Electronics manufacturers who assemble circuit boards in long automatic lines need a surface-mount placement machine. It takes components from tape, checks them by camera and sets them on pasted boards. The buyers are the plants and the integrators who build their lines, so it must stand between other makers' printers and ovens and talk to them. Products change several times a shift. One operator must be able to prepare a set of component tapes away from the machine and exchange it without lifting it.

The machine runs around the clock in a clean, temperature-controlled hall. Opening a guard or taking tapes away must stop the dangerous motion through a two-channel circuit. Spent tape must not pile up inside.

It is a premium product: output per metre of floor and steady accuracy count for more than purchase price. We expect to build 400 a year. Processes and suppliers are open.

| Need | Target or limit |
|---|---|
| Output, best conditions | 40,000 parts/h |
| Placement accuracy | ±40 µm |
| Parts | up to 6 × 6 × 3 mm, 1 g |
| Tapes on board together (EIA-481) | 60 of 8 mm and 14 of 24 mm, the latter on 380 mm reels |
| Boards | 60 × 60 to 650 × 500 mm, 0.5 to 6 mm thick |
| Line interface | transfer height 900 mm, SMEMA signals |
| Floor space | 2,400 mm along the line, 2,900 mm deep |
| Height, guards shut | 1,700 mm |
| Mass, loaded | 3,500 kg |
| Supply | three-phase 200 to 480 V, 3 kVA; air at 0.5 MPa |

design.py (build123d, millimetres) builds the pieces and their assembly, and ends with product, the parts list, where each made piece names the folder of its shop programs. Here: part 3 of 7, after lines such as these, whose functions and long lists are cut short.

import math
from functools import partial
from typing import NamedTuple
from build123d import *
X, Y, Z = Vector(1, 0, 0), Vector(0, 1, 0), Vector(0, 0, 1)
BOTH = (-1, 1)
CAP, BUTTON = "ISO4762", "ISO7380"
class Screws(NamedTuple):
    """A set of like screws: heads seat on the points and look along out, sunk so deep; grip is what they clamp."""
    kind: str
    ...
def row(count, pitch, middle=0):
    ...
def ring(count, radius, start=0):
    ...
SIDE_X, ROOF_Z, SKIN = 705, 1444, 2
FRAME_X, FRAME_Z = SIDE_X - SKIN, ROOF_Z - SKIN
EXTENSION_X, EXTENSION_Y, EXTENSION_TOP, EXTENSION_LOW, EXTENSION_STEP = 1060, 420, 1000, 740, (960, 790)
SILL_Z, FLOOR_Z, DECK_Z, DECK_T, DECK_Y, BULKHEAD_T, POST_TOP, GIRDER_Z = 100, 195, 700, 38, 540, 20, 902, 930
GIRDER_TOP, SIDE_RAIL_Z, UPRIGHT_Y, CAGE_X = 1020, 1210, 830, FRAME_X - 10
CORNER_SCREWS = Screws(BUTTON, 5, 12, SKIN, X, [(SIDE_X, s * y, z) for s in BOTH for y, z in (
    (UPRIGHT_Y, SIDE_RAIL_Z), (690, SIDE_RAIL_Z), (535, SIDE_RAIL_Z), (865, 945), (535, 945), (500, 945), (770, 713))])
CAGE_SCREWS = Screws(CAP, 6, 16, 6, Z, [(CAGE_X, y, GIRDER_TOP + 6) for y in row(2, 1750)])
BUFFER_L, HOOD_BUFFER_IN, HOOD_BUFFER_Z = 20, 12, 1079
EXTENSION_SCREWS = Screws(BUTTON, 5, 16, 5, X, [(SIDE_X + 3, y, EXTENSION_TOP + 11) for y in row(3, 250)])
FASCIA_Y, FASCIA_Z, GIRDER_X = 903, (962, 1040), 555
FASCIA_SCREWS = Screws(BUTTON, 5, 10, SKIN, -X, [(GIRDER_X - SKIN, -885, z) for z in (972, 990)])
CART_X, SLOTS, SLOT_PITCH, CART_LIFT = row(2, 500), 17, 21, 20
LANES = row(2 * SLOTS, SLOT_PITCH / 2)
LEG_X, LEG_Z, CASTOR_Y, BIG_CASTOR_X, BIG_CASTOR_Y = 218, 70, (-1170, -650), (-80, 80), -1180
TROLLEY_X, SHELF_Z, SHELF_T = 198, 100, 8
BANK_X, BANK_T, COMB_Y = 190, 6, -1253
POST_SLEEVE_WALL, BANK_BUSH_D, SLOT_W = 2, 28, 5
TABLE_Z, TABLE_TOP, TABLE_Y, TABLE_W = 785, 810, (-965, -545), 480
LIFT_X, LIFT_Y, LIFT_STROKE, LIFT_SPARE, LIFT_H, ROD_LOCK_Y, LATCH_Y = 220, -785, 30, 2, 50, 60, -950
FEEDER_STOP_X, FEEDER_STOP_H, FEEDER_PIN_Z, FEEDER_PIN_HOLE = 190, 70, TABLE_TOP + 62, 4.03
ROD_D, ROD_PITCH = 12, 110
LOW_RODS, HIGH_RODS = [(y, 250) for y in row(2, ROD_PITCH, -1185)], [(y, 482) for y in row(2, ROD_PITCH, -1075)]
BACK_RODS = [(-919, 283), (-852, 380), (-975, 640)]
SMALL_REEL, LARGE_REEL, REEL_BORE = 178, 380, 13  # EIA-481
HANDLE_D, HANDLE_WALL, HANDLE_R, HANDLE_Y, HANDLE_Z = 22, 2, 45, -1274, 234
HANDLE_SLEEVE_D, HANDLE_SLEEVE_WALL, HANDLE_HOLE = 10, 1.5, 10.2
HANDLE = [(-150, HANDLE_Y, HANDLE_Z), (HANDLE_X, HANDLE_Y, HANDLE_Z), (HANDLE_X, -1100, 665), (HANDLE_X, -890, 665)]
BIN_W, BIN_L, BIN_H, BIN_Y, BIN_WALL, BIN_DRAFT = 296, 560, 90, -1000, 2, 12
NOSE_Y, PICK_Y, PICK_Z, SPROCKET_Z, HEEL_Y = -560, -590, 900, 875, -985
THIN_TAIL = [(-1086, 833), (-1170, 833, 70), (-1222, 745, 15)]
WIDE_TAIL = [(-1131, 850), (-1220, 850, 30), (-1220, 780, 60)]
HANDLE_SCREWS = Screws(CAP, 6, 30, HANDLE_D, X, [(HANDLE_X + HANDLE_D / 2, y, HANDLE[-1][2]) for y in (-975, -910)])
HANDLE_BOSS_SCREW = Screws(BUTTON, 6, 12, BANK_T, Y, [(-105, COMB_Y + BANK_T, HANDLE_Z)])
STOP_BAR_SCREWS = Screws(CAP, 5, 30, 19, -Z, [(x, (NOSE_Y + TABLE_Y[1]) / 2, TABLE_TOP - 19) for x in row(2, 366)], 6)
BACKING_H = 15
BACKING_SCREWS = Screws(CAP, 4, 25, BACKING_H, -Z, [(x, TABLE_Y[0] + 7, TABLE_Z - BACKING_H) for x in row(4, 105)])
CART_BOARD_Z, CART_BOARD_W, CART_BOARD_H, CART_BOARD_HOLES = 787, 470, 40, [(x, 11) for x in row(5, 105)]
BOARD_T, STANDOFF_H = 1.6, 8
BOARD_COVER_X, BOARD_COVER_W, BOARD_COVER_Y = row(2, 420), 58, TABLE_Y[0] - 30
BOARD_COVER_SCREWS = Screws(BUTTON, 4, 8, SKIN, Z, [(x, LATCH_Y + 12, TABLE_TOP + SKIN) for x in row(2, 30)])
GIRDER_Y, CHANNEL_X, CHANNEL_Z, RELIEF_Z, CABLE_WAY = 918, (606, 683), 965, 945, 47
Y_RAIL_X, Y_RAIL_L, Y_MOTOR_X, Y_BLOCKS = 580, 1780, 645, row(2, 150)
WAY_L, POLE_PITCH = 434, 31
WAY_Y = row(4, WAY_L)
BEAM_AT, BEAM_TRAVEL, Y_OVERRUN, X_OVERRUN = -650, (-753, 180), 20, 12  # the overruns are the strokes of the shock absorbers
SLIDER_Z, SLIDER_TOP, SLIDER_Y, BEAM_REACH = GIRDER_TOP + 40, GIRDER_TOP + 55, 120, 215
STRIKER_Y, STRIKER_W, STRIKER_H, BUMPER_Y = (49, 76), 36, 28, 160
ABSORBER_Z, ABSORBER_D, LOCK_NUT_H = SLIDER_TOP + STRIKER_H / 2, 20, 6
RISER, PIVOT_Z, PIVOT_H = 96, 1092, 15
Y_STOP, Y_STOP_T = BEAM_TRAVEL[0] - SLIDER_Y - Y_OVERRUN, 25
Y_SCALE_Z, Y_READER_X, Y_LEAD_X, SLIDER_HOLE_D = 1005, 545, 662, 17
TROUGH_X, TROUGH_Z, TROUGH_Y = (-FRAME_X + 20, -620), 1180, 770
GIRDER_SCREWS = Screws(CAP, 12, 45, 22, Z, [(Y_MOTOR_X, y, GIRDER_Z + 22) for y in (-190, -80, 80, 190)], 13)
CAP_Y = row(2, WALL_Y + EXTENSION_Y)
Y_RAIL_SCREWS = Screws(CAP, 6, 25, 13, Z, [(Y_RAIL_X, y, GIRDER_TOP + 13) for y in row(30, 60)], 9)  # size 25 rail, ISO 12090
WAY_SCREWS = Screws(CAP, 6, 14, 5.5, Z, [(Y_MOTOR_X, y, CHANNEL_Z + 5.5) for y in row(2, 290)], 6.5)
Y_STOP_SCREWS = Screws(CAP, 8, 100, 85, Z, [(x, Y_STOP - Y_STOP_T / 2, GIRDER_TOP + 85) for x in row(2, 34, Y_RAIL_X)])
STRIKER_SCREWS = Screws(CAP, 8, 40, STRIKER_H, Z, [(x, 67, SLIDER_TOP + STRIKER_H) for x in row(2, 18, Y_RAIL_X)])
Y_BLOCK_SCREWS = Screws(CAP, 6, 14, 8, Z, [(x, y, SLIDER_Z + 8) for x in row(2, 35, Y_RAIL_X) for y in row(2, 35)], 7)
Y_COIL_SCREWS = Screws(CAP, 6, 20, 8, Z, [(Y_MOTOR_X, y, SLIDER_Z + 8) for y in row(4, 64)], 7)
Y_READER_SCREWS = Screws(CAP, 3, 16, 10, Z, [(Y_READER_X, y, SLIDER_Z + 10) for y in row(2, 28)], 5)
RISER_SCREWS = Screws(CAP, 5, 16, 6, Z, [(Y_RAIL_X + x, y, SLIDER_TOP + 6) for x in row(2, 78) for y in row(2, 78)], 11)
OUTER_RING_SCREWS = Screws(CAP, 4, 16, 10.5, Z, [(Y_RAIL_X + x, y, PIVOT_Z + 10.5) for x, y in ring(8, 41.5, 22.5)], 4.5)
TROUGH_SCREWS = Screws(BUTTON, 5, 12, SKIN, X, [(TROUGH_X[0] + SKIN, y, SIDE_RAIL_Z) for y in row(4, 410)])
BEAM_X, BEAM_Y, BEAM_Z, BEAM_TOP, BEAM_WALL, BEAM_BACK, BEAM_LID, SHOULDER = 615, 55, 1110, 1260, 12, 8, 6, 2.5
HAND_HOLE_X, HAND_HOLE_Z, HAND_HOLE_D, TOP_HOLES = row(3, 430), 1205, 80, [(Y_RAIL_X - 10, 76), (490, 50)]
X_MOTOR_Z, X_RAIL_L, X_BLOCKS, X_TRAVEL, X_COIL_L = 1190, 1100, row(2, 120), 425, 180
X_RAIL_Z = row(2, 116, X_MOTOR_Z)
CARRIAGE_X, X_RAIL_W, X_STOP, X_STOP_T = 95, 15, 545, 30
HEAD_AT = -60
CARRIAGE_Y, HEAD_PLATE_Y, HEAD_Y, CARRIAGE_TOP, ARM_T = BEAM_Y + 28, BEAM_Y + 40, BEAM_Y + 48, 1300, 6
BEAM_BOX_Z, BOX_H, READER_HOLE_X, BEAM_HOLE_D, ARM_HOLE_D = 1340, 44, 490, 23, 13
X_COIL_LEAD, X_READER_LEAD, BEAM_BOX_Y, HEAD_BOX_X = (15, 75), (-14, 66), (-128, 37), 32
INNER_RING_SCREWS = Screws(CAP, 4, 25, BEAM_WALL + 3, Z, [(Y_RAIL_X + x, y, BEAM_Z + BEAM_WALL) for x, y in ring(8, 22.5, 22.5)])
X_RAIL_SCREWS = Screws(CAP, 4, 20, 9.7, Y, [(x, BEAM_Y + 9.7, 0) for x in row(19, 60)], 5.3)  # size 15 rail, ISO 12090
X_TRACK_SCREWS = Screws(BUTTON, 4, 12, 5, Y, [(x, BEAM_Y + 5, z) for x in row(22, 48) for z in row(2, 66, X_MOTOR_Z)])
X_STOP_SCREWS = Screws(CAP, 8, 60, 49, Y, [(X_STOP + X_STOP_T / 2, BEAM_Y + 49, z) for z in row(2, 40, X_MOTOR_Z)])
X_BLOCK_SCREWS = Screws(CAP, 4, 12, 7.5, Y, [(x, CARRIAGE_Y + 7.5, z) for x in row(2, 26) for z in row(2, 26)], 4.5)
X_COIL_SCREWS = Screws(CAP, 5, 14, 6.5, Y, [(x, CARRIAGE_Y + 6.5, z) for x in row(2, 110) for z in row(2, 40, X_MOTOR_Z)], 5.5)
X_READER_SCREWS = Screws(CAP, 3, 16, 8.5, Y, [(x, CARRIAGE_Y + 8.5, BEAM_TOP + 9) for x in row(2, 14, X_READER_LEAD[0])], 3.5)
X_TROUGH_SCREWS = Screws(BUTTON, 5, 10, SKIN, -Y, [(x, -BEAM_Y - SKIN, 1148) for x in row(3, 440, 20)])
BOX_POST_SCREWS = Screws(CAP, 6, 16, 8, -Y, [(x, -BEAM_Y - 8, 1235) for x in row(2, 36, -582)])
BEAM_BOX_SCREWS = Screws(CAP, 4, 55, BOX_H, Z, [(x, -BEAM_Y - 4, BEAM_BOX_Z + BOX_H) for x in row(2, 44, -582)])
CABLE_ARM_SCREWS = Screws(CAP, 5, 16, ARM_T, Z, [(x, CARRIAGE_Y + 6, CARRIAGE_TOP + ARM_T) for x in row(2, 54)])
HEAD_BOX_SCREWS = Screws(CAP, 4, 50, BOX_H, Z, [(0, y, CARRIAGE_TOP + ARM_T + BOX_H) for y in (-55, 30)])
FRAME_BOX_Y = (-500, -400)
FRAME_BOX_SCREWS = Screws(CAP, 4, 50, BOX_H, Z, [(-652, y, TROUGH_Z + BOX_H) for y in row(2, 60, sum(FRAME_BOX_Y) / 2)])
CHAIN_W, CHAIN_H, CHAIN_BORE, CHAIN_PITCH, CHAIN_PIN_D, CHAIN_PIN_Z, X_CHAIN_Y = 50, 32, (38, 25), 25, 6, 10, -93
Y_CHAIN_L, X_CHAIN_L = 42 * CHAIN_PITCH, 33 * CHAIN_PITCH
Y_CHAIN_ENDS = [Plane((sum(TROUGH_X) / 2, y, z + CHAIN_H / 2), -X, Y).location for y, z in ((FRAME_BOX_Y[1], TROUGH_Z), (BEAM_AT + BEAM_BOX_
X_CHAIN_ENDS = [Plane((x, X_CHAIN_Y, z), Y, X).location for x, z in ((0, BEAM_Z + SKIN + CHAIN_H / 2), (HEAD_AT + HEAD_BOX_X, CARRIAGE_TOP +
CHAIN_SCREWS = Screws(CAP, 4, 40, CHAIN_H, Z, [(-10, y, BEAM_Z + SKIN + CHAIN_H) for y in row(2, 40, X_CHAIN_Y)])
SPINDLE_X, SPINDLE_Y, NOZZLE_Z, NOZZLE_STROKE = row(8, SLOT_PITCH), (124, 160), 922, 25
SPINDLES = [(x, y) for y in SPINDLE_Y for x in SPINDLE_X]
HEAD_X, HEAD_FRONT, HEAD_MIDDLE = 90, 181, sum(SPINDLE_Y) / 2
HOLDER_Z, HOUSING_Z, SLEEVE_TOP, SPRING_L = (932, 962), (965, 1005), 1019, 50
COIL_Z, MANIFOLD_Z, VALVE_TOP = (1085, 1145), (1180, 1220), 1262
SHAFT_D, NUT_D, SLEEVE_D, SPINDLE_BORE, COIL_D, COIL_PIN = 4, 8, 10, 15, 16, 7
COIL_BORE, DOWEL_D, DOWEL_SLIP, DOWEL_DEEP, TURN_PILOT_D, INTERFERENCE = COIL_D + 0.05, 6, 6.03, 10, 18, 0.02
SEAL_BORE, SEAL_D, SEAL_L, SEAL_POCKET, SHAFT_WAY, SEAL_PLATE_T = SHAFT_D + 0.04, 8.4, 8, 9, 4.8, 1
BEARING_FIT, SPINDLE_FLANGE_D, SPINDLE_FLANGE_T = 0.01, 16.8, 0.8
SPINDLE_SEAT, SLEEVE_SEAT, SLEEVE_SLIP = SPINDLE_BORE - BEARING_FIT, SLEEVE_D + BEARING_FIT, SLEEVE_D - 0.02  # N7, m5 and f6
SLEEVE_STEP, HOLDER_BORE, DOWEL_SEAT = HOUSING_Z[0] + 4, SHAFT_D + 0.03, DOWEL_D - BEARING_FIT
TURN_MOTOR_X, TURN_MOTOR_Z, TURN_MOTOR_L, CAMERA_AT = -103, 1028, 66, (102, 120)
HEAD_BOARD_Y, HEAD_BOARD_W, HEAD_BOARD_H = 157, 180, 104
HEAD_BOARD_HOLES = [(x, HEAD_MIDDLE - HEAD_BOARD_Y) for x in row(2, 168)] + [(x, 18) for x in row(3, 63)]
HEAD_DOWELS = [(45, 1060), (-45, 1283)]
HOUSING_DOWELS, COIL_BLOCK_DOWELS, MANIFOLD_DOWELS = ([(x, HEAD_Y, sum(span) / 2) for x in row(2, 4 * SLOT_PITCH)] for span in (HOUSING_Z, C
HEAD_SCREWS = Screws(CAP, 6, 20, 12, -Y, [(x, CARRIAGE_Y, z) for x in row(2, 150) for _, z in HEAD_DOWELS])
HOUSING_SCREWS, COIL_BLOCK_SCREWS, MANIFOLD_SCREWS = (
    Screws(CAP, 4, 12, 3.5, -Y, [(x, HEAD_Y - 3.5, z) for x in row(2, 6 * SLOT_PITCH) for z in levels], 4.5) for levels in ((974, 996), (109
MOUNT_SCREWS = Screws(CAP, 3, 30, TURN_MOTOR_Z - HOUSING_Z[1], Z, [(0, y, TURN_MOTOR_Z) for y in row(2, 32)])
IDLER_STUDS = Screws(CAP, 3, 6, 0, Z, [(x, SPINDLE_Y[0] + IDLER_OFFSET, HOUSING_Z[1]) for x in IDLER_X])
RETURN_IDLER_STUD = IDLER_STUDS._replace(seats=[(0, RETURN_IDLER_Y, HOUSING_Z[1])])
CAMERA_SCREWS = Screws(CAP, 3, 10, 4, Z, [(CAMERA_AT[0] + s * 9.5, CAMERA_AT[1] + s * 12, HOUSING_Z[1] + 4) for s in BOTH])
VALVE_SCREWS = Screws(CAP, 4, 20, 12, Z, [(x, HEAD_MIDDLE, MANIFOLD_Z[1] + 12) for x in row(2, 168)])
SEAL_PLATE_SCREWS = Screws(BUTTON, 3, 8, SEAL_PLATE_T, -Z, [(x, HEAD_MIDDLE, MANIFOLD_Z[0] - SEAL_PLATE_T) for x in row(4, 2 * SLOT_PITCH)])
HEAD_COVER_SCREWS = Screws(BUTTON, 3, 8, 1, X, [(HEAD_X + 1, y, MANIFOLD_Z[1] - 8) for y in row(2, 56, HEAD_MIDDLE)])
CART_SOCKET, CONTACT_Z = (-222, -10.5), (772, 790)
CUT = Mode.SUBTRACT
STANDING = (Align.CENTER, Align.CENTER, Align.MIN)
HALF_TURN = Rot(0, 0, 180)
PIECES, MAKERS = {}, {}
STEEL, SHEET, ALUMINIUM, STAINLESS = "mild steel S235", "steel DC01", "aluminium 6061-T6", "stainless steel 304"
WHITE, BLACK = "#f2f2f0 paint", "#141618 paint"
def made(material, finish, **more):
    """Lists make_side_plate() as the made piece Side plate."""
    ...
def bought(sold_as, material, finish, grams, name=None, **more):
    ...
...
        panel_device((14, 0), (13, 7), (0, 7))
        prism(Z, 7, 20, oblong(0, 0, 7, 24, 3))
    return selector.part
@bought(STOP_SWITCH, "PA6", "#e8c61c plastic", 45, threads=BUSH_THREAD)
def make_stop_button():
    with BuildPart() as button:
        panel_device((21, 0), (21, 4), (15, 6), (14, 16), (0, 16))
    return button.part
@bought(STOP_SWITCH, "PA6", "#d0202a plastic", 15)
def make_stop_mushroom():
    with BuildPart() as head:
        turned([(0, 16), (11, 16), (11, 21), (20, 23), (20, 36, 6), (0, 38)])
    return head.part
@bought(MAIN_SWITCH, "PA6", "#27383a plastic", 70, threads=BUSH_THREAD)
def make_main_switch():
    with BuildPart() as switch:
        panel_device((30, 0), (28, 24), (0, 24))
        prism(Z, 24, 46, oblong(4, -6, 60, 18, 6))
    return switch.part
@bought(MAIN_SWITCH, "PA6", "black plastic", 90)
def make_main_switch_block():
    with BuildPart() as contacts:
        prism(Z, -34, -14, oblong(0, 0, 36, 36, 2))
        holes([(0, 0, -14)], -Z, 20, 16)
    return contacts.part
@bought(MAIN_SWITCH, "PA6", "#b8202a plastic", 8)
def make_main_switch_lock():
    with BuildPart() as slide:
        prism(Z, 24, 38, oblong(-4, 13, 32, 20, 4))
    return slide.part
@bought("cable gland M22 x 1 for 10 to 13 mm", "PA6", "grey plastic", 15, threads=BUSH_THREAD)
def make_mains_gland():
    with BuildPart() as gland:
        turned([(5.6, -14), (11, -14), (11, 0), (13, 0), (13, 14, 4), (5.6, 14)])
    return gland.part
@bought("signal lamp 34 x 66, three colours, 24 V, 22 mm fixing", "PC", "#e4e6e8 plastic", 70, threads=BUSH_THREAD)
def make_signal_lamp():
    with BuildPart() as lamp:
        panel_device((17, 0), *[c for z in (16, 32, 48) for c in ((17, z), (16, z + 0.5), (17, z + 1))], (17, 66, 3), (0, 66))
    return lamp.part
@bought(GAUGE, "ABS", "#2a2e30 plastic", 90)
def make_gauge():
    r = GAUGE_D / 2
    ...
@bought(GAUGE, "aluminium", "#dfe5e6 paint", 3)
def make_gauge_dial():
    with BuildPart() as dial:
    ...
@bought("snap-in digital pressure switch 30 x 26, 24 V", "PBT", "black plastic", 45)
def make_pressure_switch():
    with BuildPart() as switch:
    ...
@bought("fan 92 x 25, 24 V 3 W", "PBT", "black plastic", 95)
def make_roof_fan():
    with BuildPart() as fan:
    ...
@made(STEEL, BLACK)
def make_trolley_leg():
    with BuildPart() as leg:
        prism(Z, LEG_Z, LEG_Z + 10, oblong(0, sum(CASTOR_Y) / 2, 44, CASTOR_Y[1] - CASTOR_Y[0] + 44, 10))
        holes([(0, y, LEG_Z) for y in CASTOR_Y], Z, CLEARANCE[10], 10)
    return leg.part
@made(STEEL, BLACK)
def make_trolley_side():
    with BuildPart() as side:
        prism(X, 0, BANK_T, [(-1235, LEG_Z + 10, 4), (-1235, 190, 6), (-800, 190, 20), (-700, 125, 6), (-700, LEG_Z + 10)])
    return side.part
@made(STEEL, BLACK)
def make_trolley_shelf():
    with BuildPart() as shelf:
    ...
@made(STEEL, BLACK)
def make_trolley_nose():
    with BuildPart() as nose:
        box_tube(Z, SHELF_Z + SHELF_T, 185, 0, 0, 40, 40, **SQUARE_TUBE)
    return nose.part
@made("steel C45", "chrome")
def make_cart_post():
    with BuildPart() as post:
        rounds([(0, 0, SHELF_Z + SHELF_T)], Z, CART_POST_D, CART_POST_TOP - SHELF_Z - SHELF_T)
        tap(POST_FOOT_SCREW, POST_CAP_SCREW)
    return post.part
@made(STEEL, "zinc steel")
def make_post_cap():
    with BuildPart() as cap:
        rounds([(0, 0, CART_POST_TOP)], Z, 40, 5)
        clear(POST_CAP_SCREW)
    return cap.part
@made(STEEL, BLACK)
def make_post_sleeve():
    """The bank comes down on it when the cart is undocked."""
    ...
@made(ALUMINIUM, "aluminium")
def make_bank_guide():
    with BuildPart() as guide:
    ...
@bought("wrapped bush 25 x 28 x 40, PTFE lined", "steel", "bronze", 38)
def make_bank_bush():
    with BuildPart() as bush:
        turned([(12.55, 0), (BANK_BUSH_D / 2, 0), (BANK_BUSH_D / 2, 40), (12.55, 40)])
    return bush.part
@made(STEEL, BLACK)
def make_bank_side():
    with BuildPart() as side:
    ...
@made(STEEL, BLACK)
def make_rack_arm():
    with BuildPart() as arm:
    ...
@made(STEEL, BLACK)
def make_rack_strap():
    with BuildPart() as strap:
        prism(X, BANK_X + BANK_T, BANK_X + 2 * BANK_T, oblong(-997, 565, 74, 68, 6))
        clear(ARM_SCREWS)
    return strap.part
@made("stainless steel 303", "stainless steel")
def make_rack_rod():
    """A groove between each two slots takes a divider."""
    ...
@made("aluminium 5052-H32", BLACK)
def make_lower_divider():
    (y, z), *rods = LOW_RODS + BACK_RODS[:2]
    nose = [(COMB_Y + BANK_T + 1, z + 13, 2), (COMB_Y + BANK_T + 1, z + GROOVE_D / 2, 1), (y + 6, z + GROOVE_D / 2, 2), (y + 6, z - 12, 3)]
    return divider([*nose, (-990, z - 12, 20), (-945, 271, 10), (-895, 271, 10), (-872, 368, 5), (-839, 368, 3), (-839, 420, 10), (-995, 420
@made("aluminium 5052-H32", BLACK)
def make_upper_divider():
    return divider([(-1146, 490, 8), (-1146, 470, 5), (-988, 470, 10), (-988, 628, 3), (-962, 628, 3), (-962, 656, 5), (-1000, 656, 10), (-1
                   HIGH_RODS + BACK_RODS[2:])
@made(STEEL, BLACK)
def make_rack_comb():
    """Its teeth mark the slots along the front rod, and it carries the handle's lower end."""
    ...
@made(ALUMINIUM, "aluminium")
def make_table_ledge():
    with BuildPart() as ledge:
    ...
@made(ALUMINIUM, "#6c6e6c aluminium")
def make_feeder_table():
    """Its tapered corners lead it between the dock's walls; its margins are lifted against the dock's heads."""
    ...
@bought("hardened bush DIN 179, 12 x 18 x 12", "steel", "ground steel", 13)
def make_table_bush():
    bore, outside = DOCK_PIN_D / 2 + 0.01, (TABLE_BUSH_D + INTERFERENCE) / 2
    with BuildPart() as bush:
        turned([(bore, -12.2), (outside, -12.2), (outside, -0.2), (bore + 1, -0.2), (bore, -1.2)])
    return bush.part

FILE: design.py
@made(ALUMINIUM, "aluminium")
def make_feeder_stop():
    """Its reamed holes take the feeders' pins just under the pick height."""
    with BuildPart() as bar:
        block(-FEEDER_STOP_X, FEEDER_STOP_X, NOSE_Y, TABLE_Y[1], TABLE_TOP, TABLE_TOP + FEEDER_STOP_H)
        seats([(x, NOSE_Y, FEEDER_PIN_Z) for x in LANES], Y, FEEDER_PIN_HOLE, TABLE_Y[1] - NOSE_Y)
        tap(STOP_BAR_SCREWS)
    return bar.part


@made("acetal (POM)", "black plastic")
def make_board_backing():
    """Takes the push of the feeders' contacts off the cart board."""
    with BuildPart() as bar:
        block(-180, 180, TABLE_Y[0] - STANDOFF_H, TABLE_Y[0] + 14, TABLE_Z - BACKING_H, TABLE_Z)
        clear(BACKING_SCREWS)
    return bar.part


@made("FR4", "black plastic")
def make_cart_board():
    with BuildPart() as board:
        bare_board(CART_BOARD_W, CART_BOARD_H, CART_BOARD_HOLES)
        holes([(CART_SOCKET[0] - 1.5, CART_SOCKET[1] - 4.32, 0)], Z, 3, BOARD_T)  # the peg of Micro-Fit 43045-0400
    return board.part


@made(SHEET, BLACK)
def make_cart_board_cover():
    """Shields the end of the board that the feeders leave bare."""
    top = TABLE_TOP + SKIN
    with BuildPart() as cover:
        fold(X, -BOARD_COVER_W / 2, BOARD_COVER_W / 2, [(LATCH_Y + 20, top), (BOARD_COVER_Y, top), (BOARD_COVER_Y, CART_BOARD_Z - CART_BOARD_H)])
        clear(BOARD_COVER_SCREWS)
    return cover.part


@made(STAINLESS, "stainless steel")
def make_cart_handle():
    with BuildPart() as handle:
        with BuildLine():
            FilletPolyline(*HANDLE[:2], (Vector(HANDLE[1]) + Vector(HANDLE[2])) / 2, radius=HANDLE_R)
            FilletPolyline((Vector(HANDLE[1]) + Vector(HANDLE[2])) / 2, *HANDLE[2:], radius=HANDLE_R)
        with BuildSketch(Plane(HANDLE[0], z_dir=X)):
            Circle(HANDLE_D / 2)
            Circle(HANDLE_D / 2 - HANDLE_WALL, mode=CUT)
        sweep()
        holes(HANDLE_SCREWS.seats, -X, HANDLE_HOLE, HANDLE_D)
    return handle.part


@made(STAINLESS, "stainless steel")
def make_handle_sleeve():
    with BuildPart() as sleeve:
        rounds([(0, 0, 0)], -Z, HANDLE_SLEEVE_D, HANDLE_D)
        holes([(0, 0, 0)], -Z, HANDLE_SLEEVE_D - 2 * HANDLE_SLEEVE_WALL, HANDLE_D)
    return sleeve.part


@made(STAINLESS, "stainless steel")
def make_handle_boss():
    length = COMB_Y - HANDLE_Y - HANDLE_D / 2
    with BuildPart() as boss:
        rounds(mouths(HANDLE_BOSS_SCREW), -Y, 14, length)
        tap(HANDLE_BOSS_SCREW, through=length)
    return boss.part


@bought("push-on end cap for 22 mm tube", "rubber", "black rubber", 10)
def make_handle_cap():
    with BuildPart() as cap:
        turned([(0, 0), (10.7, 0), (10.7, -32), (13, -32), (13, 4, 4), (0, 4)])
    return cap.part


def tub(inset, top):
    """The bin's outside, or what lies inset within it, up to that height."""
    def section(z):
        less = 2 * (inset + BIN_DRAFT * (1 - z / BIN_H))
        return outline(Plane.XY.offset(z), oblong(0, 0, BIN_W - less, BIN_L - less, 16 - inset))
    with BuildPart() as solid:
        loft([section(inset), section(top)], ruled=True)
        fillet(solid.edges().group_by(Axis.Z)[0], 10 - inset)
    return solid.part


@made("ABS", "#17191a plastic")
def make_waste_bin():
    with BuildPart() as waste_bin:
        add(tub(0, BIN_H))
        add(tub(BIN_WALL, BIN_H + 1), mode=CUT)
    return waste_bin.part


def castor_fork(wheel, height, stem, stem_length):
    half, trail, axle = 0.2 * wheel + 3, 0.4 * wheel, wheel / 2 - height
    with BuildPart() as fork:
        prism(X, -half, half, [(14, -11), (-18, -11), (-trail - 9, axle - 7, 5), (-trail + 9, axle - 7, 5)])
        block(2 - half, half - 2, -wheel, wheel, -height, -14, CUT)
        turned([(0, -12), (19, -12), (19, -6), (17, -5), (18, 0, 2), (stem / 2, 0), (stem / 2, stem_length), (0, stem_length)])
        rounds([(-half - 3, -trail, axle)], X, 8, 2 * half + 6)
        prism(X, half, half + 2, [(-trail + 6, axle - 5), (-trail + 6, axle + 6), (-trail - 28, axle + 20), (-trail - 28, axle + 14)])  # brake pedal
        block(half, half + 14, -trail - 30, -trail - 16, axle + 16, axle + 18)
    return fork.part


def castor_wheel(wheel, height):
    half = 0.2 * wheel + 0.8
    with BuildPart() as tyre:
        rounds([(-half, -0.4 * wheel, wheel / 2 - height)], X, wheel, 2 * half)
        fillet(tyre.edges().filter_by(GeomType.CIRCLE), wheel / 10)
        holes([(-half, -0.4 * wheel, wheel / 2 - height)], X, 8.2, 2 * half)
    return tyre.part


CASTOR, BIG_CASTOR = "swivel castor 50, stem M10 x 35, side brake, 50 kg", "swivel castor 80, stem M12, side brake, 90 kg"


@bought(CASTOR, "zinc steel", "zinc steel", 130, threads=[thread(10, (0, 0, 0), (0, 0, 35), male=True)])
def make_castor_fork():
    return castor_fork(50, LEG_Z, 10, 35)


@bought(CASTOR, "polyurethane", "black plastic", 40)
def make_castor_wheel():
    return castor_wheel(50, LEG_Z)


@bought(BIG_CASTOR, "zinc steel", "#4a4e50 paint", 260, threads=[thread(12, (0, 0, 0), (0, 0, SHELF_T), male=True)])
def make_big_castor_fork():
    return castor_fork(80, SHELF_Z, 12, SHELF_T)


@bought(BIG_CASTOR, "polyurethane", "black plastic", 170)
def make_big_castor_wheel():
    return castor_wheel(80, SHELF_Z)


# ---- Tape feeders, sold as units, one, two or four lanes wide; and the reels that they draw from
TAPE_T = 0.8
FEEDERS = {lanes: f"tape feeder {tapes} mm with servo motor, 24 V 3 W" for lanes, tapes in ((1, "8"), (2, "12/16"), (4, "24/32"))}
TAPE_W = {1: 8, 2: 12, 4: 24}  # EIA-481


def feeder_half(lanes):
    return lanes * SLOT_PITCH / 4 - 0.4


def reel_centre(rods, d):
    """Of a reel that lies on two rods."""
    a, b = (Vector(*rod) for rod in rods)
    centre = (a + b) / 2 + Z.cross(b - a).normalized() * math.sqrt(((d + ROD_D) / 2) ** 2 - ((b - a).length / 2) ** 2)
    return centre.X, centre.Y


LARGE_RODS = [LOW_RODS[1], BACK_RODS[0]]
LOW_REEL, HIGH_REEL, LARGE_REEL_AT = reel_centre(LOW_RODS, SMALL_REEL), reel_centre(HIGH_RODS, SMALL_REEL), reel_centre(LARGE_RODS, LARGE_REEL)


def tape_path(tail, centre, d):
    y = centre[0] - d / 2 + 12
    return [*tail, (y, centre[1] + 45, 60), (y, centre[1])]


def along_tape(path, span, part):
    """A place on a span of the tape's path: y points into the feeder, z back along the tape."""
    a, b = Vector(0, *path[span][:2]), Vector(0, *path[span + 1][:2])
    return Plane(a + (b - a) * part, X, a - b).location


HIGH_PATH = tape_path(THIN_TAIL, HIGH_REEL, SMALL_REEL)
THIN_GUIDES, WIDE_GUIDE = (along_tape(HIGH_PATH, 2, 0.28), along_tape(HIGH_PATH, 1, 0.78)), along_tape(WIDE_TAIL, 1, 0.68)


def feeder_foot(lanes):
    """Guide rails, locating pin and sprung latch. Gives the place of the first lane."""
    half, first, rail = feeder_half(lanes), LANES[0] - sum(LANES[:lanes]) / lanes, (SLOT_W - 0.06) / 2
    for x in {first, -first}:
        block(x - rail, x + rail, TABLE_Y[0], NOSE_Y - 5, TABLE_TOP - 2.8, TABLE_TOP)
    rounds([(first, NOSE_Y, FEEDER_PIN_Z)], Y, 4, 10)
    prism(X, -half, half, [(LATCH_Y - 2.45, TABLE_TOP), (LATCH_Y - 2.45, TABLE_TOP - 0.7), (LATCH_Y + 2.45, TABLE_TOP)])
    return first


@bought("blank feeder, four lanes wide, that shuts unused slots", "ABS", "#26292b plastic", 350)
def make_blank_feeder():
    half = feeder_half(4)
    with BuildPart() as blank:
        prism(X, -half, half, [(TABLE_Y[0], TABLE_TOP), (NOSE_Y, TABLE_TOP), (NOSE_Y, PICK_Z - 12), (NOSE_Y - 10, PICK_Z - 4), (TABLE_Y[0], PICK_Z - 4, 20)])
        feeder_foot(4)
    return blank.part


def feeder_body(lanes):
    half = feeder_half(lanes)
    if lanes == 1:
        tip = point(along_tape(HIGH_PATH, 2, 0.4), (0, TAPE_T, 0))
        rear = [(-1085, 925), (-1085, 833 - TAPE_T), *inside(HIGH_PATH, TAPE_T)[1:3], (tip.Y, tip.Z), (-1185, 692), (-1195, 745), (-1150, 790), (-1120, 725), (-1050, 725)]
    else:
        rear = [(-1130, 935), (-1130, 874), (-1190, 870), (-1190, 860), (-1130, 860), (-1130, 850 - TAPE_T), inside(WIDE_TAIL, TAPE_T)[1],
                (TAPE_T - 1220, 788), (-1205, 788), (-1180, 825), (-1130, 800), (-1110, 755), (-1050, 755)]
    with BuildPart() as body:
        prism(X, -half, half, [(HEEL_Y, TABLE_TOP), (NOSE_Y, TABLE_TOP), (NOSE_Y, PICK_Z - 12), (NOSE_Y - 10, PICK_Z - 1), (-700, PICK_Z - 1), (-700, 890),
                               (-860, 890), (-860, 908), (-880, 908), (-880, 895), (-960, 895), (-1000, rear[0][1]), *rear, (HEEL_Y, 762)])
        prism(X, -half, half, oblong(-790, 850, 110, 36), CUT)  # cover tape way
        first = feeder_foot(lanes)
        block(first - 3, first + 3, HEEL_Y, TABLE_Y[0] - STANDOFF_H - BOARD_T, *CONTACT_Z)  # spring contacts, on the pads of its first lane
        block(-1, 1, PICK_Y - 25, PICK_Y + 25, SPROCKET_Z - 25, PICK_Z, CUT)
        holes([(-half, PICK_Y, SPROCKET_Z)], X, 6.1, 2 * half)
    return body.part


def feeder_top(lanes):
    """Tape cover, and the grip."""
    half, (rear, z) = feeder_half(lanes) - 0.6, (-1078, 925) if lanes == 1 else (-1128, 935)
    with BuildPart() as top:
        prism(X, -half, half, [(-880, 895), (-960, 895), (-1000, z), (rear, z), (rear, z + 12), (rear + 18, z + 18), (-995, z + 14), (-955, 908), (-880, 905)])
    return top.part


def tape_guide(lanes):
    half, slot = feeder_half(lanes), TAPE_W[lanes] / 2 + 0.1
    with BuildPart() as guide:
        prism(X, -half, half, [(TAPE_T, -11), (-8, -11), (-8, 7), (-4, 11), (TAPE_T, 11)])
        block(-slot, slot, -0.3, TAPE_T, -11, 11, CUT)
    return guide.part


def feeder_sprocket():
    with BuildPart() as sprocket:
        prism(X, -0.5, 0.5, [c for pair in zip(ring(36, 23.8), ring(36, 22, 5)) for c in pair])  # 4 mm pitch, EIA-481
        rounds([(-4, 0, 0)], X, 6, 8)
        rounds([(-0.95, 0, 0)], X, 12, 1.9)
    return sprocket.part


def reel(d, lanes):
    gap, flange = TAPE_W[lanes] / 2 + 0.7, 2.4
    with BuildPart() as spool:
        rounds([(-gap - flange, 0, 0), (gap, 0, 0)], X, d, flange)
        rounds([(-gap, 0, 0)], X, d / 4, 2 * gap)
        holes([(-20, 0, 0)], X, REEL_BORE, 40)
        holes([(-20, y, z) for y, z in ring(3, 0.26 * d, 80)], X, 0.22 * d, 40)
    return spool.part


def tape(lanes, tail, centre, d, aside):
    """From its reel, which stands so far aside of its lane."""
    half, straight = TAPE_W[lanes] / 2, 690
    with BuildPart() as strip:
        fold(X, -half - abs(aside), half + abs(aside), tape_path(tail, centre, d), TAPE_T)
        if aside:
            way = [(aside, 0), (aside, centre[1] + d / 3), (0, straight), (0, PICK_Z)]
            prism(Y, HANDLE_Y, HEEL_Y, [(x + half, z) for x, z in way] + [(x - half, z) for x, z in way[::-1]], Mode.INTERSECT)
        rounds([(aside - half, *centre)], X, d - 23, 2 * half)
        holes([(aside - half, *centre)], X, d / 4, 2 * half)
    return strip.part


for size, lanes in (("Thin", 1), ("Medium", 2), ("Wide", 4)):
    bought(FEEDERS[lanes], "aluminium", "#b9bcba aluminium", 500 + 350 * lanes, f"{size} feeder")(partial(feeder_body, lanes))
    bought(FEEDERS[lanes], "PA6", "#26292b plastic", 25 * lanes, f"{size} feeder grip")(partial(feeder_top, lanes))
    bought(FEEDERS[lanes], "acetal", "#27a9cf plastic" if lanes == 1 else "black plastic", 2 * lanes, f"{size} tape guide")(partial(tape_guide, lanes))
    bought(FEEDERS[lanes], "steel", "steel", 15, f"{size} feeder sprocket")(feeder_sprocket)

REELS = {  # diameter, lanes, material, finish, grams
    "White reel": (SMALL_REEL, 1, "PS", "#e3e6ea plastic", 40), "Black reel": (SMALL_REEL, 1, "PS", "black plastic", 40),
    "Small reel": (SMALL_REEL, 2, "PS", "#d5d8dd plastic", 45), "Card reel": (LARGE_REEL, 2, "PS", "#b8955a plastic", 200),
    "Wide card reel": (LARGE_REEL, 4, "PS", "#b8955a plastic", 230), "Blue reel": (LARGE_REEL, 4, "PS", "#24508f plastic", 260)}
TAPES = {  # lanes, way over the feeder's tail, reel's place and diameter, finish, grams
    "Upper tape": (1, THIN_TAIL, HIGH_REEL, SMALL_REEL, "white plastic", 70), "Lower tape": (1, THIN_TAIL, LOW_REEL, SMALL_REEL, "white plastic", 70),
    "Short tape": (2, WIDE_TAIL, LOW_REEL, SMALL_REEL, "#c3cccb plastic", 70), "Medium tape": (2, WIDE_TAIL, LARGE_REEL_AT, LARGE_REEL, "#55705f plastic", 350),
    "Wide tape": (4, WIDE_TAIL, LARGE_REEL_AT, LARGE_REEL, "#aebfbd plastic", 600)}
REEL_ASIDE = {"Upper tape": SLOT_PITCH / 4, "Lower tape": -SLOT_PITCH / 4}  # the two reels of a slot stand in its middle, one over the other
for name, (d, lanes, material, finish, grams) in REELS.items():
    bought(f"component reel {d} x {TAPE_W[lanes]} ({name.lower()})", material, finish, grams, name, prop=True)(partial(reel, d, lanes))
for name, (lanes, tail, centre, d, finish, grams) in TAPES.items():
    bought(f"carrier tape {TAPE_W[lanes]} mm with components ({name.lower()})", "card", finish, grams, name, prop=True)(partial(tape, lanes, tail, centre, d, REEL_ASIDE.get(name, 0)))


# ---- Y axis
Y_GUIDE, X_GUIDE = "profile rail 25 with preloaded blocks, 26.5 kN each", "profile rail 15 with preloaded blocks, 11.4 kN each"
Y_MOTOR = "linear motor between two magnet rows, 320 N rated, 1000 N peak, 200 V, 4 A rated"
X_MOTOR = "flat iron-core linear motor with thermistor, 220 N rated, 650 N peak, 200 V, 3 A rated"
EXPANSION_SLIDE = "crossed roller slide 96 x 96 x 17, stroke 4"
BUMPER_BORE = Screws(CAP, ABSORBER_D, 42, 0, Y, [(Y_RAIL_X, BUMPER_Y, ABSORBER_Z)])
X_ABSORBER_Y = (CARRIAGE_Y + HEAD_PLATE_Y) / 2
CABLE_WAYS = [oblong(sum(CHANNEL_X) / 2, s * GIRDER_Y, CHANNEL_X[1] - CHANNEL_X[0], 2 * CABLE_WAY, 12) for s in BOTH]
X_BLOCK_PLACES = [Pos(x, 0, z) for z in X_RAIL_Z for x in X_BLOCKS]


@made("cast iron", "#3d4a47 paint")
def make_y_girder():
    with BuildPart() as girder:
        block(GIRDER_X, FRAME_X, -GIRDER_Y, GIRDER_Y, GIRDER_Z, GIRDER_TOP)
        block(*CHANNEL_X, -GIRDER_Y, GIRDER_Y, CHANNEL_Z, GIRDER_TOP, CUT)
        block(GIRDER_X, FRAME_X, -EXTENSION_Y, EXTENSION_Y, GIRDER_Z, RELIEF_Z, CUT)
        for notch in CABLE_WAYS:
            prism(Z, GIRDER_Z, CHANNEL_Z, notch, CUT)
        clear(at_each(GIRDER_SCREWS, [Pos(0, y, 0) for y in CAP_Y]))
        tap(Y_RAIL_SCREWS, at_each(WAY_SCREWS, [Pos(0, y, 0) for y in WAY_Y]), Y_STOP_SCREWS, mirrored(Y_STOP_SCREWS, 1), CAGE_SCREWS)
        tap(CORNER_SCREWS, EXTENSION_SCREWS, FASCIA_SCREWS, mirrored(FASCIA_SCREWS, 1))
    return girder.part


def rail_section(width, height, play=0):
    w, n = width / 2 + play, 0.36 * width + play
    return symmetric([(w, -play), (w, 0.45 * height + play), (n, 0.58 * height + play), (n, 0.68 * height - play), (w, 0.8 * height - play), (w, height + play)])


@bought(Y_GUIDE, "bearing steel", "ground steel", 5600)
def make_y_rail():
    with BuildPart() as rail:
        prism(Y, -Y_RAIL_L / 2, Y_RAIL_L / 2, [(Y_RAIL_X + u, GIRDER_TOP + v) for u, v in rail_section(23, 22)])
        clear(Y_RAIL_SCREWS)
    return rail.part

@bought(Y_GUIDE, "bearing steel", "ground steel", 510, threads=threads_for(Y_BLOCK_SCREWS))
def make_y_block():
    with BuildPart() as runner:
        block(Y_RAIL_X - 24, Y_RAIL_X + 24, -29, 29, GIRDER_TOP + 5.5, SLIDER_Z)
        block(Y_RAIL_X - 23, Y_RAIL_X + 23, -42, 42, GIRDER_TOP + 5.5, SLIDER_Z - 2)  # end caps and seals
        prism(Y, -42, 42, [(Y_RAIL_X + u, GIRDER_TOP + v) for u, v in rail_section(23, 22, 0.05)], CUT)
        tap(Y_BLOCK_SCREWS)
    return runner.part


@bought(Y_MOTOR, "steel", "steel", 11200)
def make_y_magnet_way():
    with BuildPart() as way:
        block(Y_MOTOR_X - 35, Y_MOTOR_X + 35, 0.2 - WAY_L / 2, WAY_L / 2 - 0.2, CHANNEL_Z, CHANNEL_Z + 70)
        block(Y_MOTOR_X - 17, Y_MOTOR_X + 17, -WAY_L, WAY_L, CHANNEL_Z + 12, CHANNEL_Z + 70, CUT)
        blocks([(Y_MOTOR_X + s * 13.5, y, CHANNEL_Z + 42) for s in BOTH for y in row(WAY_L // POLE_PITCH, POLE_PITCH)], 7, 27, 52)
        clear(WAY_SCREWS)
    return way.part


@bought(Y_MOTOR, "copper", "black plastic", 3600, threads=threads_for(Y_COIL_SCREWS))
def make_y_coil():
    with BuildPart() as coil:
        block(Y_MOTOR_X - 26, Y_MOTOR_X + 26, -115, 115, SLIDER_Z - 22, SLIDER_Z)
        block(Y_MOTOR_X - 9, Y_MOTOR_X + 9, -115, 115, CHANNEL_Z + 15, SLIDER_Z - 22)
        tap(Y_COIL_SCREWS)
    return coil.part


@bought("self-adhesive absolute tape scale, 1600 long", "steel", "gold", 25)
def make_y_scale():
    with BuildPart() as tape_scale:
        blocks([(GIRDER_X - 0.2, 0, Y_SCALE_Z)], 0.4, 1600, 8)
    return tape_scale.part


@bought("absolute optical read head 1 um, BiSS-C, 5 V, long body", "zinc", "#4a5560 paint", 110, threads=threads_for(Y_READER_SCREWS))
def make_y_read_head():
    with BuildPart() as head:
        block(Y_READER_X - 8, Y_READER_X + 8.6, -20, 20, Y_SCALE_Z - 10, SLIDER_Z)
        tap(Y_READER_SCREWS)
    return head.part


@made(STEEL, "blackened steel")
def make_y_stop():
    """Holds a shock absorber; the slider meets its face at the end of that one's stroke."""
    with BuildPart() as end:
        block(Y_RAIL_X - 25, Y_RAIL_X + 25, Y_STOP - Y_STOP_T, Y_STOP, GIRDER_TOP, GIRDER_TOP + Y_STOP_SCREWS.grip)
        clear(Y_STOP_SCREWS)
        holes([(Y_RAIL_X, Y_STOP, ABSORBER_Z)], -Y, ABSORBER_D, Y_STOP_T)
    return end.part


@made(STEEL, "blackened steel")
def make_y_striker():
    with BuildPart() as striker:
        block(Y_RAIL_X - STRIKER_W / 2, Y_RAIL_X + STRIKER_W / 2, -STRIKER_Y[1], -STRIKER_Y[0], SLIDER_TOP, SLIDER_TOP + STRIKER_H)
        clear(mirrored(STRIKER_SCREWS, 1))
    return striker.part


@made(ALUMINIUM, "aluminium")
def make_bumper_bar():
    """Holds the shock absorber that meets the other beam's."""
    with BuildPart() as bar:
        block(Y_RAIL_X - STRIKER_W / 2, Y_RAIL_X + STRIKER_W / 2, STRIKER_Y[0], BUMPER_Y, SLIDER_TOP, SLIDER_TOP + STRIKER_H)
        clear(STRIKER_SCREWS)
        tap(BUMPER_BORE)
    return bar.part


def shock_absorber(stroke, length):
    """Its cap's tip lies on z = 0."""
    front, r = -stroke - 9, ABSORBER_D / 2
    with BuildPart() as absorber:
        turned([(0, front - length), (r, front - length), (r, front), (3, front), (3, -8), (8, -8), (8, 0, 1), (0, 0)])
        hexagon(8, front - length, front - length + 6, CUT)
    return absorber.part


for axis, stroke, length, joules, grams in (("Y", Y_OVERRUN, 88, 75, 150), ("X", X_OVERRUN, 70, 55, 125)):
    bought(f"hydraulic shock absorber M20 x 1.5, stroke {stroke}, {joules} J, to 3 m/s", "steel", "blackened steel", grams, f"{axis} shock absorber",
           threads=[thread(ABSORBER_D, (0, 0, -stroke - 9), (0, 0, -stroke - 9 - length), male=True)])(partial(shock_absorber, stroke, length))


@bought("lock nut M20 x 1.5, 24 across flats", "steel", "blackened steel", 9, threads=[thread(ABSORBER_D, (0, 0, 0), (0, 0, LOCK_NUT_H))])
def make_absorber_nut():
    with BuildPart() as nut:
        hexagon(24, 0, LOCK_NUT_H)
        holes([(0, 0, 0)], Z, ABSORBER_D, LOCK_NUT_H)
    return nut.part


@bought("urethane buffer 14 x 20, stud M6", "polyurethane", "black plastic", 8, threads=[thread(6, (0, 0, 0), (0, 0, -10), male=True)])
def make_buffer():
    with BuildPart() as pad:
        turned([(0, -10), (3, -10), (3, 0), (7, 0), (7, BUFFER_L - 6), (5.5, BUFFER_L), (0, BUFFER_L)])
    return pad.part


@made(ALUMINIUM, "aluminium")
def make_y_slider():
    half = [(678, SLIDER_Y, 4), (GIRDER_X, SLIDER_Y, 4), (GIRDER_X, 72, 12), (Y_RAIL_X - 50, 50, 4)]
    with BuildPart() as slider:
        prism(Z, SLIDER_Z, SLIDER_TOP, half + [(x, -y, r) for x, y, r in reversed(half)])
        clear(at_each(Y_BLOCK_SCREWS, [Pos(0, y, 0) for y in Y_BLOCKS]), Y_COIL_SCREWS, Y_READER_SCREWS)
        holes([(Y_LEAD_X, 0, SLIDER_Z)], Z, SLIDER_HOLE_D, SLIDER_TOP - SLIDER_Z)
        tap(RISER_SCREWS, STRIKER_SCREWS, mirrored(STRIKER_SCREWS, 1), through=SLIDER_TOP - SLIDER_Z)
    return slider.part


@made(ALUMINIUM, "aluminium")
def make_pivot_riser():
    with BuildPart() as riser:
        prism(Z, SLIDER_TOP, PIVOT_Z, oblong(Y_RAIL_X, 0, RISER, RISER, 4))
        holes([(Y_RAIL_X, 0, PIVOT_Z)], -Z, 66, 1)
        clear(RISER_SCREWS)
        tap(OUTER_RING_SCREWS)
    return riser.part


@bought(EXPANSION_SLIDE, "steel", "blackened steel", 480)
def make_expansion_slide_base():
    with BuildPart() as base:
        prism(X, Y_RAIL_X - RISER / 2, Y_RAIL_X + RISER / 2, [(u, SLIDER_TOP + v) for u, v in symmetric([(RISER / 2, 0), (RISER / 2, 6), (20, 6), (22, 8)])])
        clear(RISER_SCREWS)
    return base.part


@bought(EXPANSION_SLIDE, "steel", "blackened steel", 620, threads=threads_for(OUTER_RING_SCREWS))
def make_expansion_slide_top():
    with BuildPart() as top:
        prism(X, Y_RAIL_X - RISER / 2, Y_RAIL_X + RISER / 2, [(u, SLIDER_TOP + v) for u, v in symmetric([(22, 8), (20, 6), (RISER / 2, 6), (RISER / 2, 17)])])
        holes([(Y_RAIL_X, 0, PIVOT_Z)], -Z, 66, 1)
        holes(RISER_SCREWS.seats, Z, 13, RISER_SCREWS.sunk)
        tap(OUTER_RING_SCREWS)
    return top.part


@bought("crossed roller ring RU66, 35 x 95 x 15, sealed", "bearing steel", "ground steel", 620, threads=threads_for(INNER_RING_SCREWS))
def make_pivot_bearing():
    with BuildPart() as bearing:
        rounds([(Y_RAIL_X, 0, PIVOT_Z)], Z, 95, PIVOT_H)
        holes([(Y_RAIL_X, 0, PIVOT_Z + PIVOT_H)], -Z, 66, 1)  # the seal between the rings
        rounds([(Y_RAIL_X, 0, PIVOT_Z)], Z, 60, PIVOT_H)
        holes([(Y_RAIL_X, 0, PIVOT_Z)], Z, 35, PIVOT_H)
        clear(OUTER_RING_SCREWS)
        tap(INNER_RING_SCREWS)
    return bearing.part


@made(STAINLESS, "stainless steel")
def make_pivot_spacer():
    with BuildPart() as spacer:
        rounds([(Y_RAIL_X, 0, BEAM_Z)], -Z, 59, BEAM_Z - PIVOT_Z - PIVOT_H)
        clear(INNER_RING_SCREWS)
    return spacer.part


@made(SHEET, "#7f9691 paint")
def make_y_trough():
    with BuildPart() as trough:
        fold(Y, -TROUGH_Y, TROUGH_Y, [(TROUGH_X[0], 1398), (TROUGH_X[0], TROUGH_Z - SKIN), (TROUGH_X[1], TROUGH_Z - SKIN), (TROUGH_X[1], TROUGH_Z + 18)])
        holes([(TROUGH_X[0], y, 1312) for y in row(8, 185)], X, 140, SKIN)
        clear(TROUGH_SCREWS)
        clinch_holes(FRAME_BOX_SCREWS)
    return trough.part


def chain_lugs(end):
    """Two lugs with pins, over which an energy chain's end link snaps."""
    reach = CHAIN_BORE[0] / 2 - 0.1
    for s in BOTH:
        blocks([end * Pos(s * (reach - 2), 0, CHAIN_PIN_Z - 3)], 4, 12, CHAIN_PIN_Z + 6)
        rounds([point(end, (s * reach, 0, CHAIN_PIN_Z))], heading(end, X * s), CHAIN_PIN_D, 0.9)


@bought("end bracket 50 x 32 of a cable carrier", "PA6", "black plastic", 18)
def make_carrier_bracket():
    with BuildPart() as bracket:
        prism(Z, -20, 0, oblong(0, 0, CHAIN_W, CHAIN_H))
        prism(Z, -20, 0, oblong(0, 0, 29, CHAIN_BORE[1], 3), CUT)
        chain_lugs(Location())
        clear(moved(CHAIN_SCREWS, X_CHAIN_ENDS[0].inverse()))
    return bracket.part


def energy_chain(ends, length):
    """A limp band of links on film hinges. It leaves its fixed end along z, and comes back over itself to the moving one."""
    _, rise, ahead = (ends[0].inverse() * ends[1]).position
    r = rise / 2
    bend = (length - math.pi * r + ahead) / 2

    def hinge_at(way):
        angle = min(max(way - bend, 0) / r, math.pi)
        return Pos(0, r, bend) * Rot(-math.degrees(angle), 0, 0) * Pos(0, -r, way - bend - angle * r)

    with BuildPart() as chain:
        with BuildLine(Plane.YZ):
            Line((0, 0), (0, bend))
            ThreePointArc((0, bend), (r, bend + r), (rise, bend))
            Line((rise, bend), (rise, ahead))
        with BuildSketch():
            Rectangle(CHAIN_W, CHAIN_H)
            Rectangle(*CHAIN_BORE, mode=CUT)
        sweep()
        hinges = [hinge_at(way) for way in range(CHAIN_PITCH, length, CHAIN_PITCH)]
        blocks(hinges, CHAIN_BORE[0] - 2, CHAIN_H + 2, 10, CUT)
        blocks([hinge * Pos(0, 3, 0) for hinge in hinges], CHAIN_W, CHAIN_H, 3, CUT)
        holes([(-CHAIN_W / 2, y, z + CHAIN_PIN_Z) for y, z in ((0, 0), (rise, ahead))], X, CHAIN_PIN_D + 0.2, CHAIN_W)
    return chain.part


for axis, chain_ends, chain_length in (("Y", Y_CHAIN_ENDS, Y_CHAIN_L), ("X", X_CHAIN_ENDS, X_CHAIN_L)):
    bought(f"one-piece energy chain, band type, 38 x 25 inside, {chain_length} long", "TPE", "black plastic", round(0.45 * chain_length),
           f"{axis} energy chain")(partial(energy_chain, chain_ends, chain_length))


def junction_box(x0, x1, y0, y1, z, screws, chain_end):
    with BuildPart() as box:
        prism(Z, z, z + BOX_H, oblong((x0 + x1) / 2, (y0 + y1) / 2, x1 - x0, y1 - y0, 3))
        clear(screws)
        chain_lugs(chain_end)
    return box.part


@bought("junction box 54 x 100 x 44 with terminals, glands, hose unions and lugs for a cable carrier", "PC", "grey plastic", 180)
def make_frame_junction_box():
    return junction_box(-678, -625, *FRAME_BOX_Y, TROUGH_Z, FRAME_BOX_SCREWS, Y_CHAIN_ENDS[0])


@bought("junction box 128 x 165 x 44 with terminals, glands, hose unions and lugs for a cable carrier", "PC", "grey plastic", 450)
def make_beam_junction_box():
    return junction_box(-678, -550, *BEAM_BOX_Y, BEAM_BOX_Z, BEAM_BOX_SCREWS, Pos(0, -BEAM_AT, 0) * Y_CHAIN_ENDS[1])


@bought("junction box 64 x 215 x 44 with terminals, glands, hose unions and lugs for a cable carrier", "PC", "black plastic", 300)
def make_head_junction_box():
    return junction_box(-HEAD_BOX_X, HEAD_BOX_X, -132, CARRIAGE_Y, CARRIAGE_TOP + ARM_T, HEAD_BOX_SCREWS, Pos(-HEAD_AT, 0, 0) * X_CHAIN_ENDS[1])


# ---- Beam and X axis
BEAM_HOLLOW = oblong((BEAM_BACK - BEAM_WALL) / 2, (BEAM_Z + BEAM_WALL + BEAM_TOP - BEAM_LID) / 2,
                     2 * BEAM_Y - BEAM_BACK - BEAM_WALL, BEAM_TOP - BEAM_LID - BEAM_Z - BEAM_WALL, 4)
BEAM_SEATS = [(X_RAIL_Z[0] - X_RAIL_W / 2, X_MOTOR_Z + 42), (X_RAIL_Z[1] - X_RAIL_W / 2, BEAM_TOP)]


@made("aluminium 6063-T6", "aluminium")
def make_x_beam():
    """A closed box. The seats of rails and magnet track are milled into its face, and leave a shoulder under each rail."""
    with BuildPart() as beam:
        block(-BEAM_X, BEAM_X, -BEAM_Y, BEAM_Y + SHOULDER, BEAM_Z, BEAM_TOP)
        prism(X, -BEAM_X, BEAM_X, BEAM_HOLLOW, CUT)
        for seat in BEAM_SEATS:
            block(-BEAM_X, BEAM_X, BEAM_Y, BEAM_Y + SHOULDER, *seat, CUT)
        holes([(x, -BEAM_Y, HAND_HOLE_Z) for x in HAND_HOLE_X], Y, HAND_HOLE_D, BEAM_BACK)
        for x, d in TOP_HOLES:  # over the pivots' screws and the grommets
            holes([(s * x, 0, BEAM_TOP) for s in BOTH], -Z, d, BEAM_LID)
        holes([(s * READER_HOLE_X, 0, BEAM_Z) for s in BOTH], Z, BEAM_HOLE_D, BEAM_WALL)
        clear(INNER_RING_SCREWS, mirrored(INNER_RING_SCREWS))
        tap(at_each(X_RAIL_SCREWS, [Pos(0, 0, z) for z in X_RAIL_Z]), X_TRACK_SCREWS, X_STOP_SCREWS, mirrored(X_STOP_SCREWS), through=BEAM_WALL)
        tap(X_TROUGH_SCREWS, BOX_POST_SCREWS, through=BEAM_BACK)
    return beam.part


@bought(X_GUIDE, "bearing steel", "ground steel", 1600)
def make_x_rail():
    with BuildPart() as rail:
        prism(X, -X_RAIL_L / 2, X_RAIL_L / 2, [(BEAM_Y + v, u) for u, v in rail_section(15, 15)])
        clear(X_RAIL_SCREWS)
    return rail.part


@bought(X_GUIDE, "bearing steel", "ground steel", 180, threads=threads_for(X_BLOCK_SCREWS))
def make_x_block():
    with BuildPart() as runner:
        block(-19.7, 19.7, BEAM_Y + 4.3, CARRIAGE_Y, -17, 17)
        block(-30.7, 30.7, BEAM_Y + 4.3, CARRIAGE_Y - 1.5, -16.5, 16.5)  # end caps and wipers
        prism(X, -31, 31, [(BEAM_Y + v, u) for u, v in rail_section(15, 15, 0.05)], CUT)
        tap(X_BLOCK_SCREWS)
    return runner.part


@bought(X_MOTOR, "steel", "steel", 5100)
def make_x_magnet_track():
    with BuildPart() as track:
        blocks([(0, BEAM_Y + 2.5, X_MOTOR_Z)], 1056, 5, 78)
        blocks([(x, BEAM_Y + 7.5, X_MOTOR_Z) for x in row(44, 24)], 20, 5, 54)
        clear(X_TRACK_SCREWS)
    return track.part


@bought(X_MOTOR, "copper", "black plastic", 1400, threads=threads_for(X_COIL_SCREWS))
def make_x_coil():
    with BuildPart() as coil:
        block(-X_COIL_L / 2, X_COIL_L / 2, BEAM_Y + 10.8, CARRIAGE_Y, X_MOTOR_Z - 35, X_MOTOR_Z + 35)
        tap(X_COIL_SCREWS)
    return coil.part


@bought("self-adhesive absolute tape scale, 940 long", "steel", "gold", 15)
def make_x_scale():
    with BuildPart() as tape_scale:
        blocks([(0, BEAM_Y - BEAM_WALL / 2, BEAM_TOP + 0.2)], 940, 8, 0.4)
    return tape_scale.part


@bought("absolute optical read head 1 um, BiSS-C, 5 V", "zinc", "#4a5560 paint", 50, threads=threads_for(X_READER_SCREWS))
def make_x_read_head():
    with BuildPart() as head:
        block(X_READER_LEAD[0] - 13, X_READER_LEAD[0] + 13, BEAM_Y - BEAM_WALL, CARRIAGE_Y, BEAM_TOP + 1.4, BEAM_TOP + 16)
        tap(X_READER_SCREWS)
    return head.part


@made(ALUMINIUM, "aluminium")
def make_x_stop():
    with BuildPart() as end:
        block(X_STOP, X_STOP + X_STOP_T, BEAM_Y, BEAM_Y + X_STOP_SCREWS.grip, X_MOTOR_Z - 30, X_MOTOR_Z + 30)
        clear(X_STOP_SCREWS)
        holes([(X_STOP, X_ABSORBER_Y, X_MOTOR_Z)], X, ABSORBER_D, X_STOP_T)
    return end.part


@made("aluminium 5052-H32", "black anodised aluminium")
def make_x_trough():
    with BuildPart() as trough:
        fold(X, -500, 545, [(-130, BEAM_Z + 26), (-130, BEAM_Z), (-BEAM_Y, BEAM_Z), (-BEAM_Y, 1160)])
        clear(X_TROUGH_SCREWS)
        clinch_holes(CHAIN_SCREWS)
    return trough.part


@made(ALUMINIUM, "aluminium")
def make_box_post():
    with BuildPart() as post:
        block(-612, -552, -BEAM_Y - 8, -BEAM_Y, 1215, BEAM_BOX_Z)
        clear(BOX_POST_SCREWS)
        tap(BEAM_BOX_SCREWS)
    return post.part


@made(ALUMINIUM, "aluminium")
def make_carriage_plate():
    with BuildPart() as plate:
        prism(Y, CARRIAGE_Y, HEAD_PLATE_Y, symmetric([(CARRIAGE_X, 1045, 8), (CARRIAGE_X, CARRIAGE_TOP, 8)]))
        clear(at_each(X_BLOCK_SCREWS, X_BLOCK_PLACES), X_COIL_SCREWS, X_READER_SCREWS, HEAD_SCREWS)
        seats([(x, HEAD_PLATE_Y, z) for x, z in HEAD_DOWELS], -Y, DOWEL_D, HEAD_PLATE_Y - CARRIAGE_Y)
        tap(CABLE_ARM_SCREWS)
    return plate.part


def make_head_dowel():
    with BuildPart() as dowel:
        turned([(0, 0), (2.6, 0), (3, 1), (3, 17), (2.6, 18), (0, 18)])
    return dowel.part

PIECES["Head dowel"], MAKERS["Head dowel"] = {"bought": "ISO2338 6x18"}, make_head_dowel


@made(ALUMINIUM, "aluminium")
def make_cable_arm():
    with BuildPart() as arm:
        prism(Z, CARRIAGE_TOP, CARRIAGE_TOP + ARM_T, symmetric([(37, X_CHAIN_Y + CHAIN_W / 2 + 3, 4), (37, HEAD_PLATE_Y + 4, 4)]))
        holes([(*lead, CARRIAGE_TOP) for lead in (X_COIL_LEAD, X_READER_LEAD)], Z, ARM_HOLE_D, ARM_T)
        clear(CABLE_ARM_SCREWS)
        tap(HEAD_BOX_SCREWS, through=ARM_T)
    return arm.part


# ---- Head
SECOND_ROW = Pos(0, 2 * HEAD_MIDDLE, 0) * HALF_TURN
ROWS = (Location(), SECOND_ROW)
TURN_MOTOR = Pos(TURN_MOTOR_X, SPINDLE_Y[0], 0)
HEAD_BOARD = Pos(0, HEAD_BOARD_Y, COIL_Z[1] + STANDOFF_H)
BALL_SPLINE, SPINDLE_BEARING = "hollow ball spline 4 x 267 with two nuts 8 x 12", "flanged ball bearing F6700ZZ, 10 x 15 x 4"
Z_MOTOR = "tubular moving-magnet linear motor 16 x 60 with Hall position sensor, 6 N rated, 18 N peak, 9 N/A, 9 ohms, 24 V, 0.67 A rated"
TURN_SERVO = "integrated servo motor 25 x 66 with encoder and CAN, 24 V 30 W, 0.1 N m rated, 0.3 N m peak"
COIL_PINS = ring(5, COIL_PIN, 90)


@made(ALUMINIUM, "black anodised aluminium")
def make_head_plate():
    with BuildPart() as plate:
        prism(Y, HEAD_PLATE_Y, HEAD_Y, symmetric([(HEAD_X, HOUSING_Z[0], 4), (HEAD_X, CARRIAGE_TOP - 5, 8)]))
        clear(HOUSING_SCREWS, COIL_BLOCK_SCREWS, MANIFOLD_SCREWS)
        seats([(x, HEAD_PLATE_Y, z) for x, z in HEAD_DOWELS], Y, DOWEL_SLIP, HEAD_Y - HEAD_PLATE_Y)
        seats([(x, HEAD_PLATE_Y, z) for x, _, z in HOUSING_DOWELS + COIL_BLOCK_DOWELS + MANIFOLD_DOWELS], Y, DOWEL_SEAT, HEAD_Y - HEAD_PLATE_Y)
        tap(HEAD_SCREWS, through=HEAD_Y - HEAD_PLATE_Y)
    return plate.part


@bought("pull dowel ISO 8735, 6 m6 x 16, with an M4 thread", "steel", "ground steel", 3)
def make_block_dowel():
    r = (DOWEL_D + BEARING_FIT) / 2
    with BuildPart() as dowel:
        turned([(1.65, 0), (r, 0), (r, 15), (r - 0.4, 16), (0, 16), (0, 7), (1.65, 7)])
    return dowel.part


def dowel_holes(spots):
    """Blind and reamed, with the drill's point."""
    seats(spots, Y, DOWEL_SLIP, DOWEL_DEEP)
    with Locations(*[facing(Vector(p) + Y * DOWEL_DEEP, Y) for p in spots]):
        Cone(DOWEL_SLIP / 2, 0.1, 1.75, align=STANDING, mode=CUT)


@made(ALUMINIUM, "black anodised aluminium")
def make_spindle_housing():
    with BuildPart() as housing:
        prism(Z, *HOUSING_Z, symmetric([(117, HEAD_Y, 3), (117, HEAD_FRONT, 3)]))
        seats([(x, y, HOUSING_Z[1]) for x, y in SPINDLES], -Z, SPINDLE_SEAT, 40, 0.3)
        holes([(*CAMERA_AT, HOUSING_Z[1])], -Z, 18.5, 40)
        dowel_holes(HOUSING_DOWELS)
        tap(at_each(IDLER_STUDS, ROWS), at_each(RETURN_IDLER_STUD, ROWS), at_each(MOUNT_SCREWS, [turn * TURN_MOTOR for turn in ROWS]), CAMERA_SCREWS, HOUSING_SCREWS)
    return housing.part


@made(ALUMINIUM, "aluminium")
def make_coil_block():
    with BuildPart() as coil_block:
        prism(Z, *COIL_Z, symmetric([(HEAD_X, HEAD_Y, 3), (HEAD_X, HEAD_FRONT, 3)]))
        seats([(x, y, COIL_Z[1]) for x, y in SPINDLES], -Z, COIL_BORE, 60)
        holes([(x, HEAD_MIDDLE, COIL_Z[1]) for x in row(7, SLOT_PITCH)], -Z, 15.5, 60)  # cooling air
        dowel_holes(COIL_BLOCK_DOWELS)
        tap(COIL_BLOCK_SCREWS, standoff_studs(HEAD_BOARD, HEAD_BOARD_HOLES))
    return coil_block.part


@made(ALUMINIUM, "aluminium")
def make_vacuum_manifold():
    """The shafts pass clear of it; each is sealed by a bush that floats in a pocket."""
    mouths_below = [(x, y, MANIFOLD_Z[0]) for x, y in SPINDLES]
    with BuildPart() as manifold:
        prism(Z, *MANIFOLD_Z, symmetric([(HEAD_X, HEAD_Y, 3), (HEAD_X, HEAD_FRONT, 3)]))
        holes(mouths_below, Z, SHAFT_WAY, 40)
        seats(mouths_below, Z, SEAL_POCKET, SEAL_L + 0.1)
        dowel_holes(MANIFOLD_DOWELS)
        tap(MANIFOLD_SCREWS, SEAL_PLATE_SCREWS, VALVE_SCREWS, HEAD_COVER_SCREWS, mirrored(HEAD_COVER_SCREWS))
    return manifold.part


@made("acetal (POM)", "white plastic")
def make_seal_bush():
    """A gap seal that follows its shaft by 0.3 each way; the vacuum draws it onto its pocket's floor."""
    bore = SEAL_BORE / 2
    with BuildPart() as bush:
        turned([(bore + 0.4, 0), (SEAL_D / 2, 0), (SEAL_D / 2, SEAL_L), (bore, SEAL_L), (bore, 0.4)])
    return bush.part
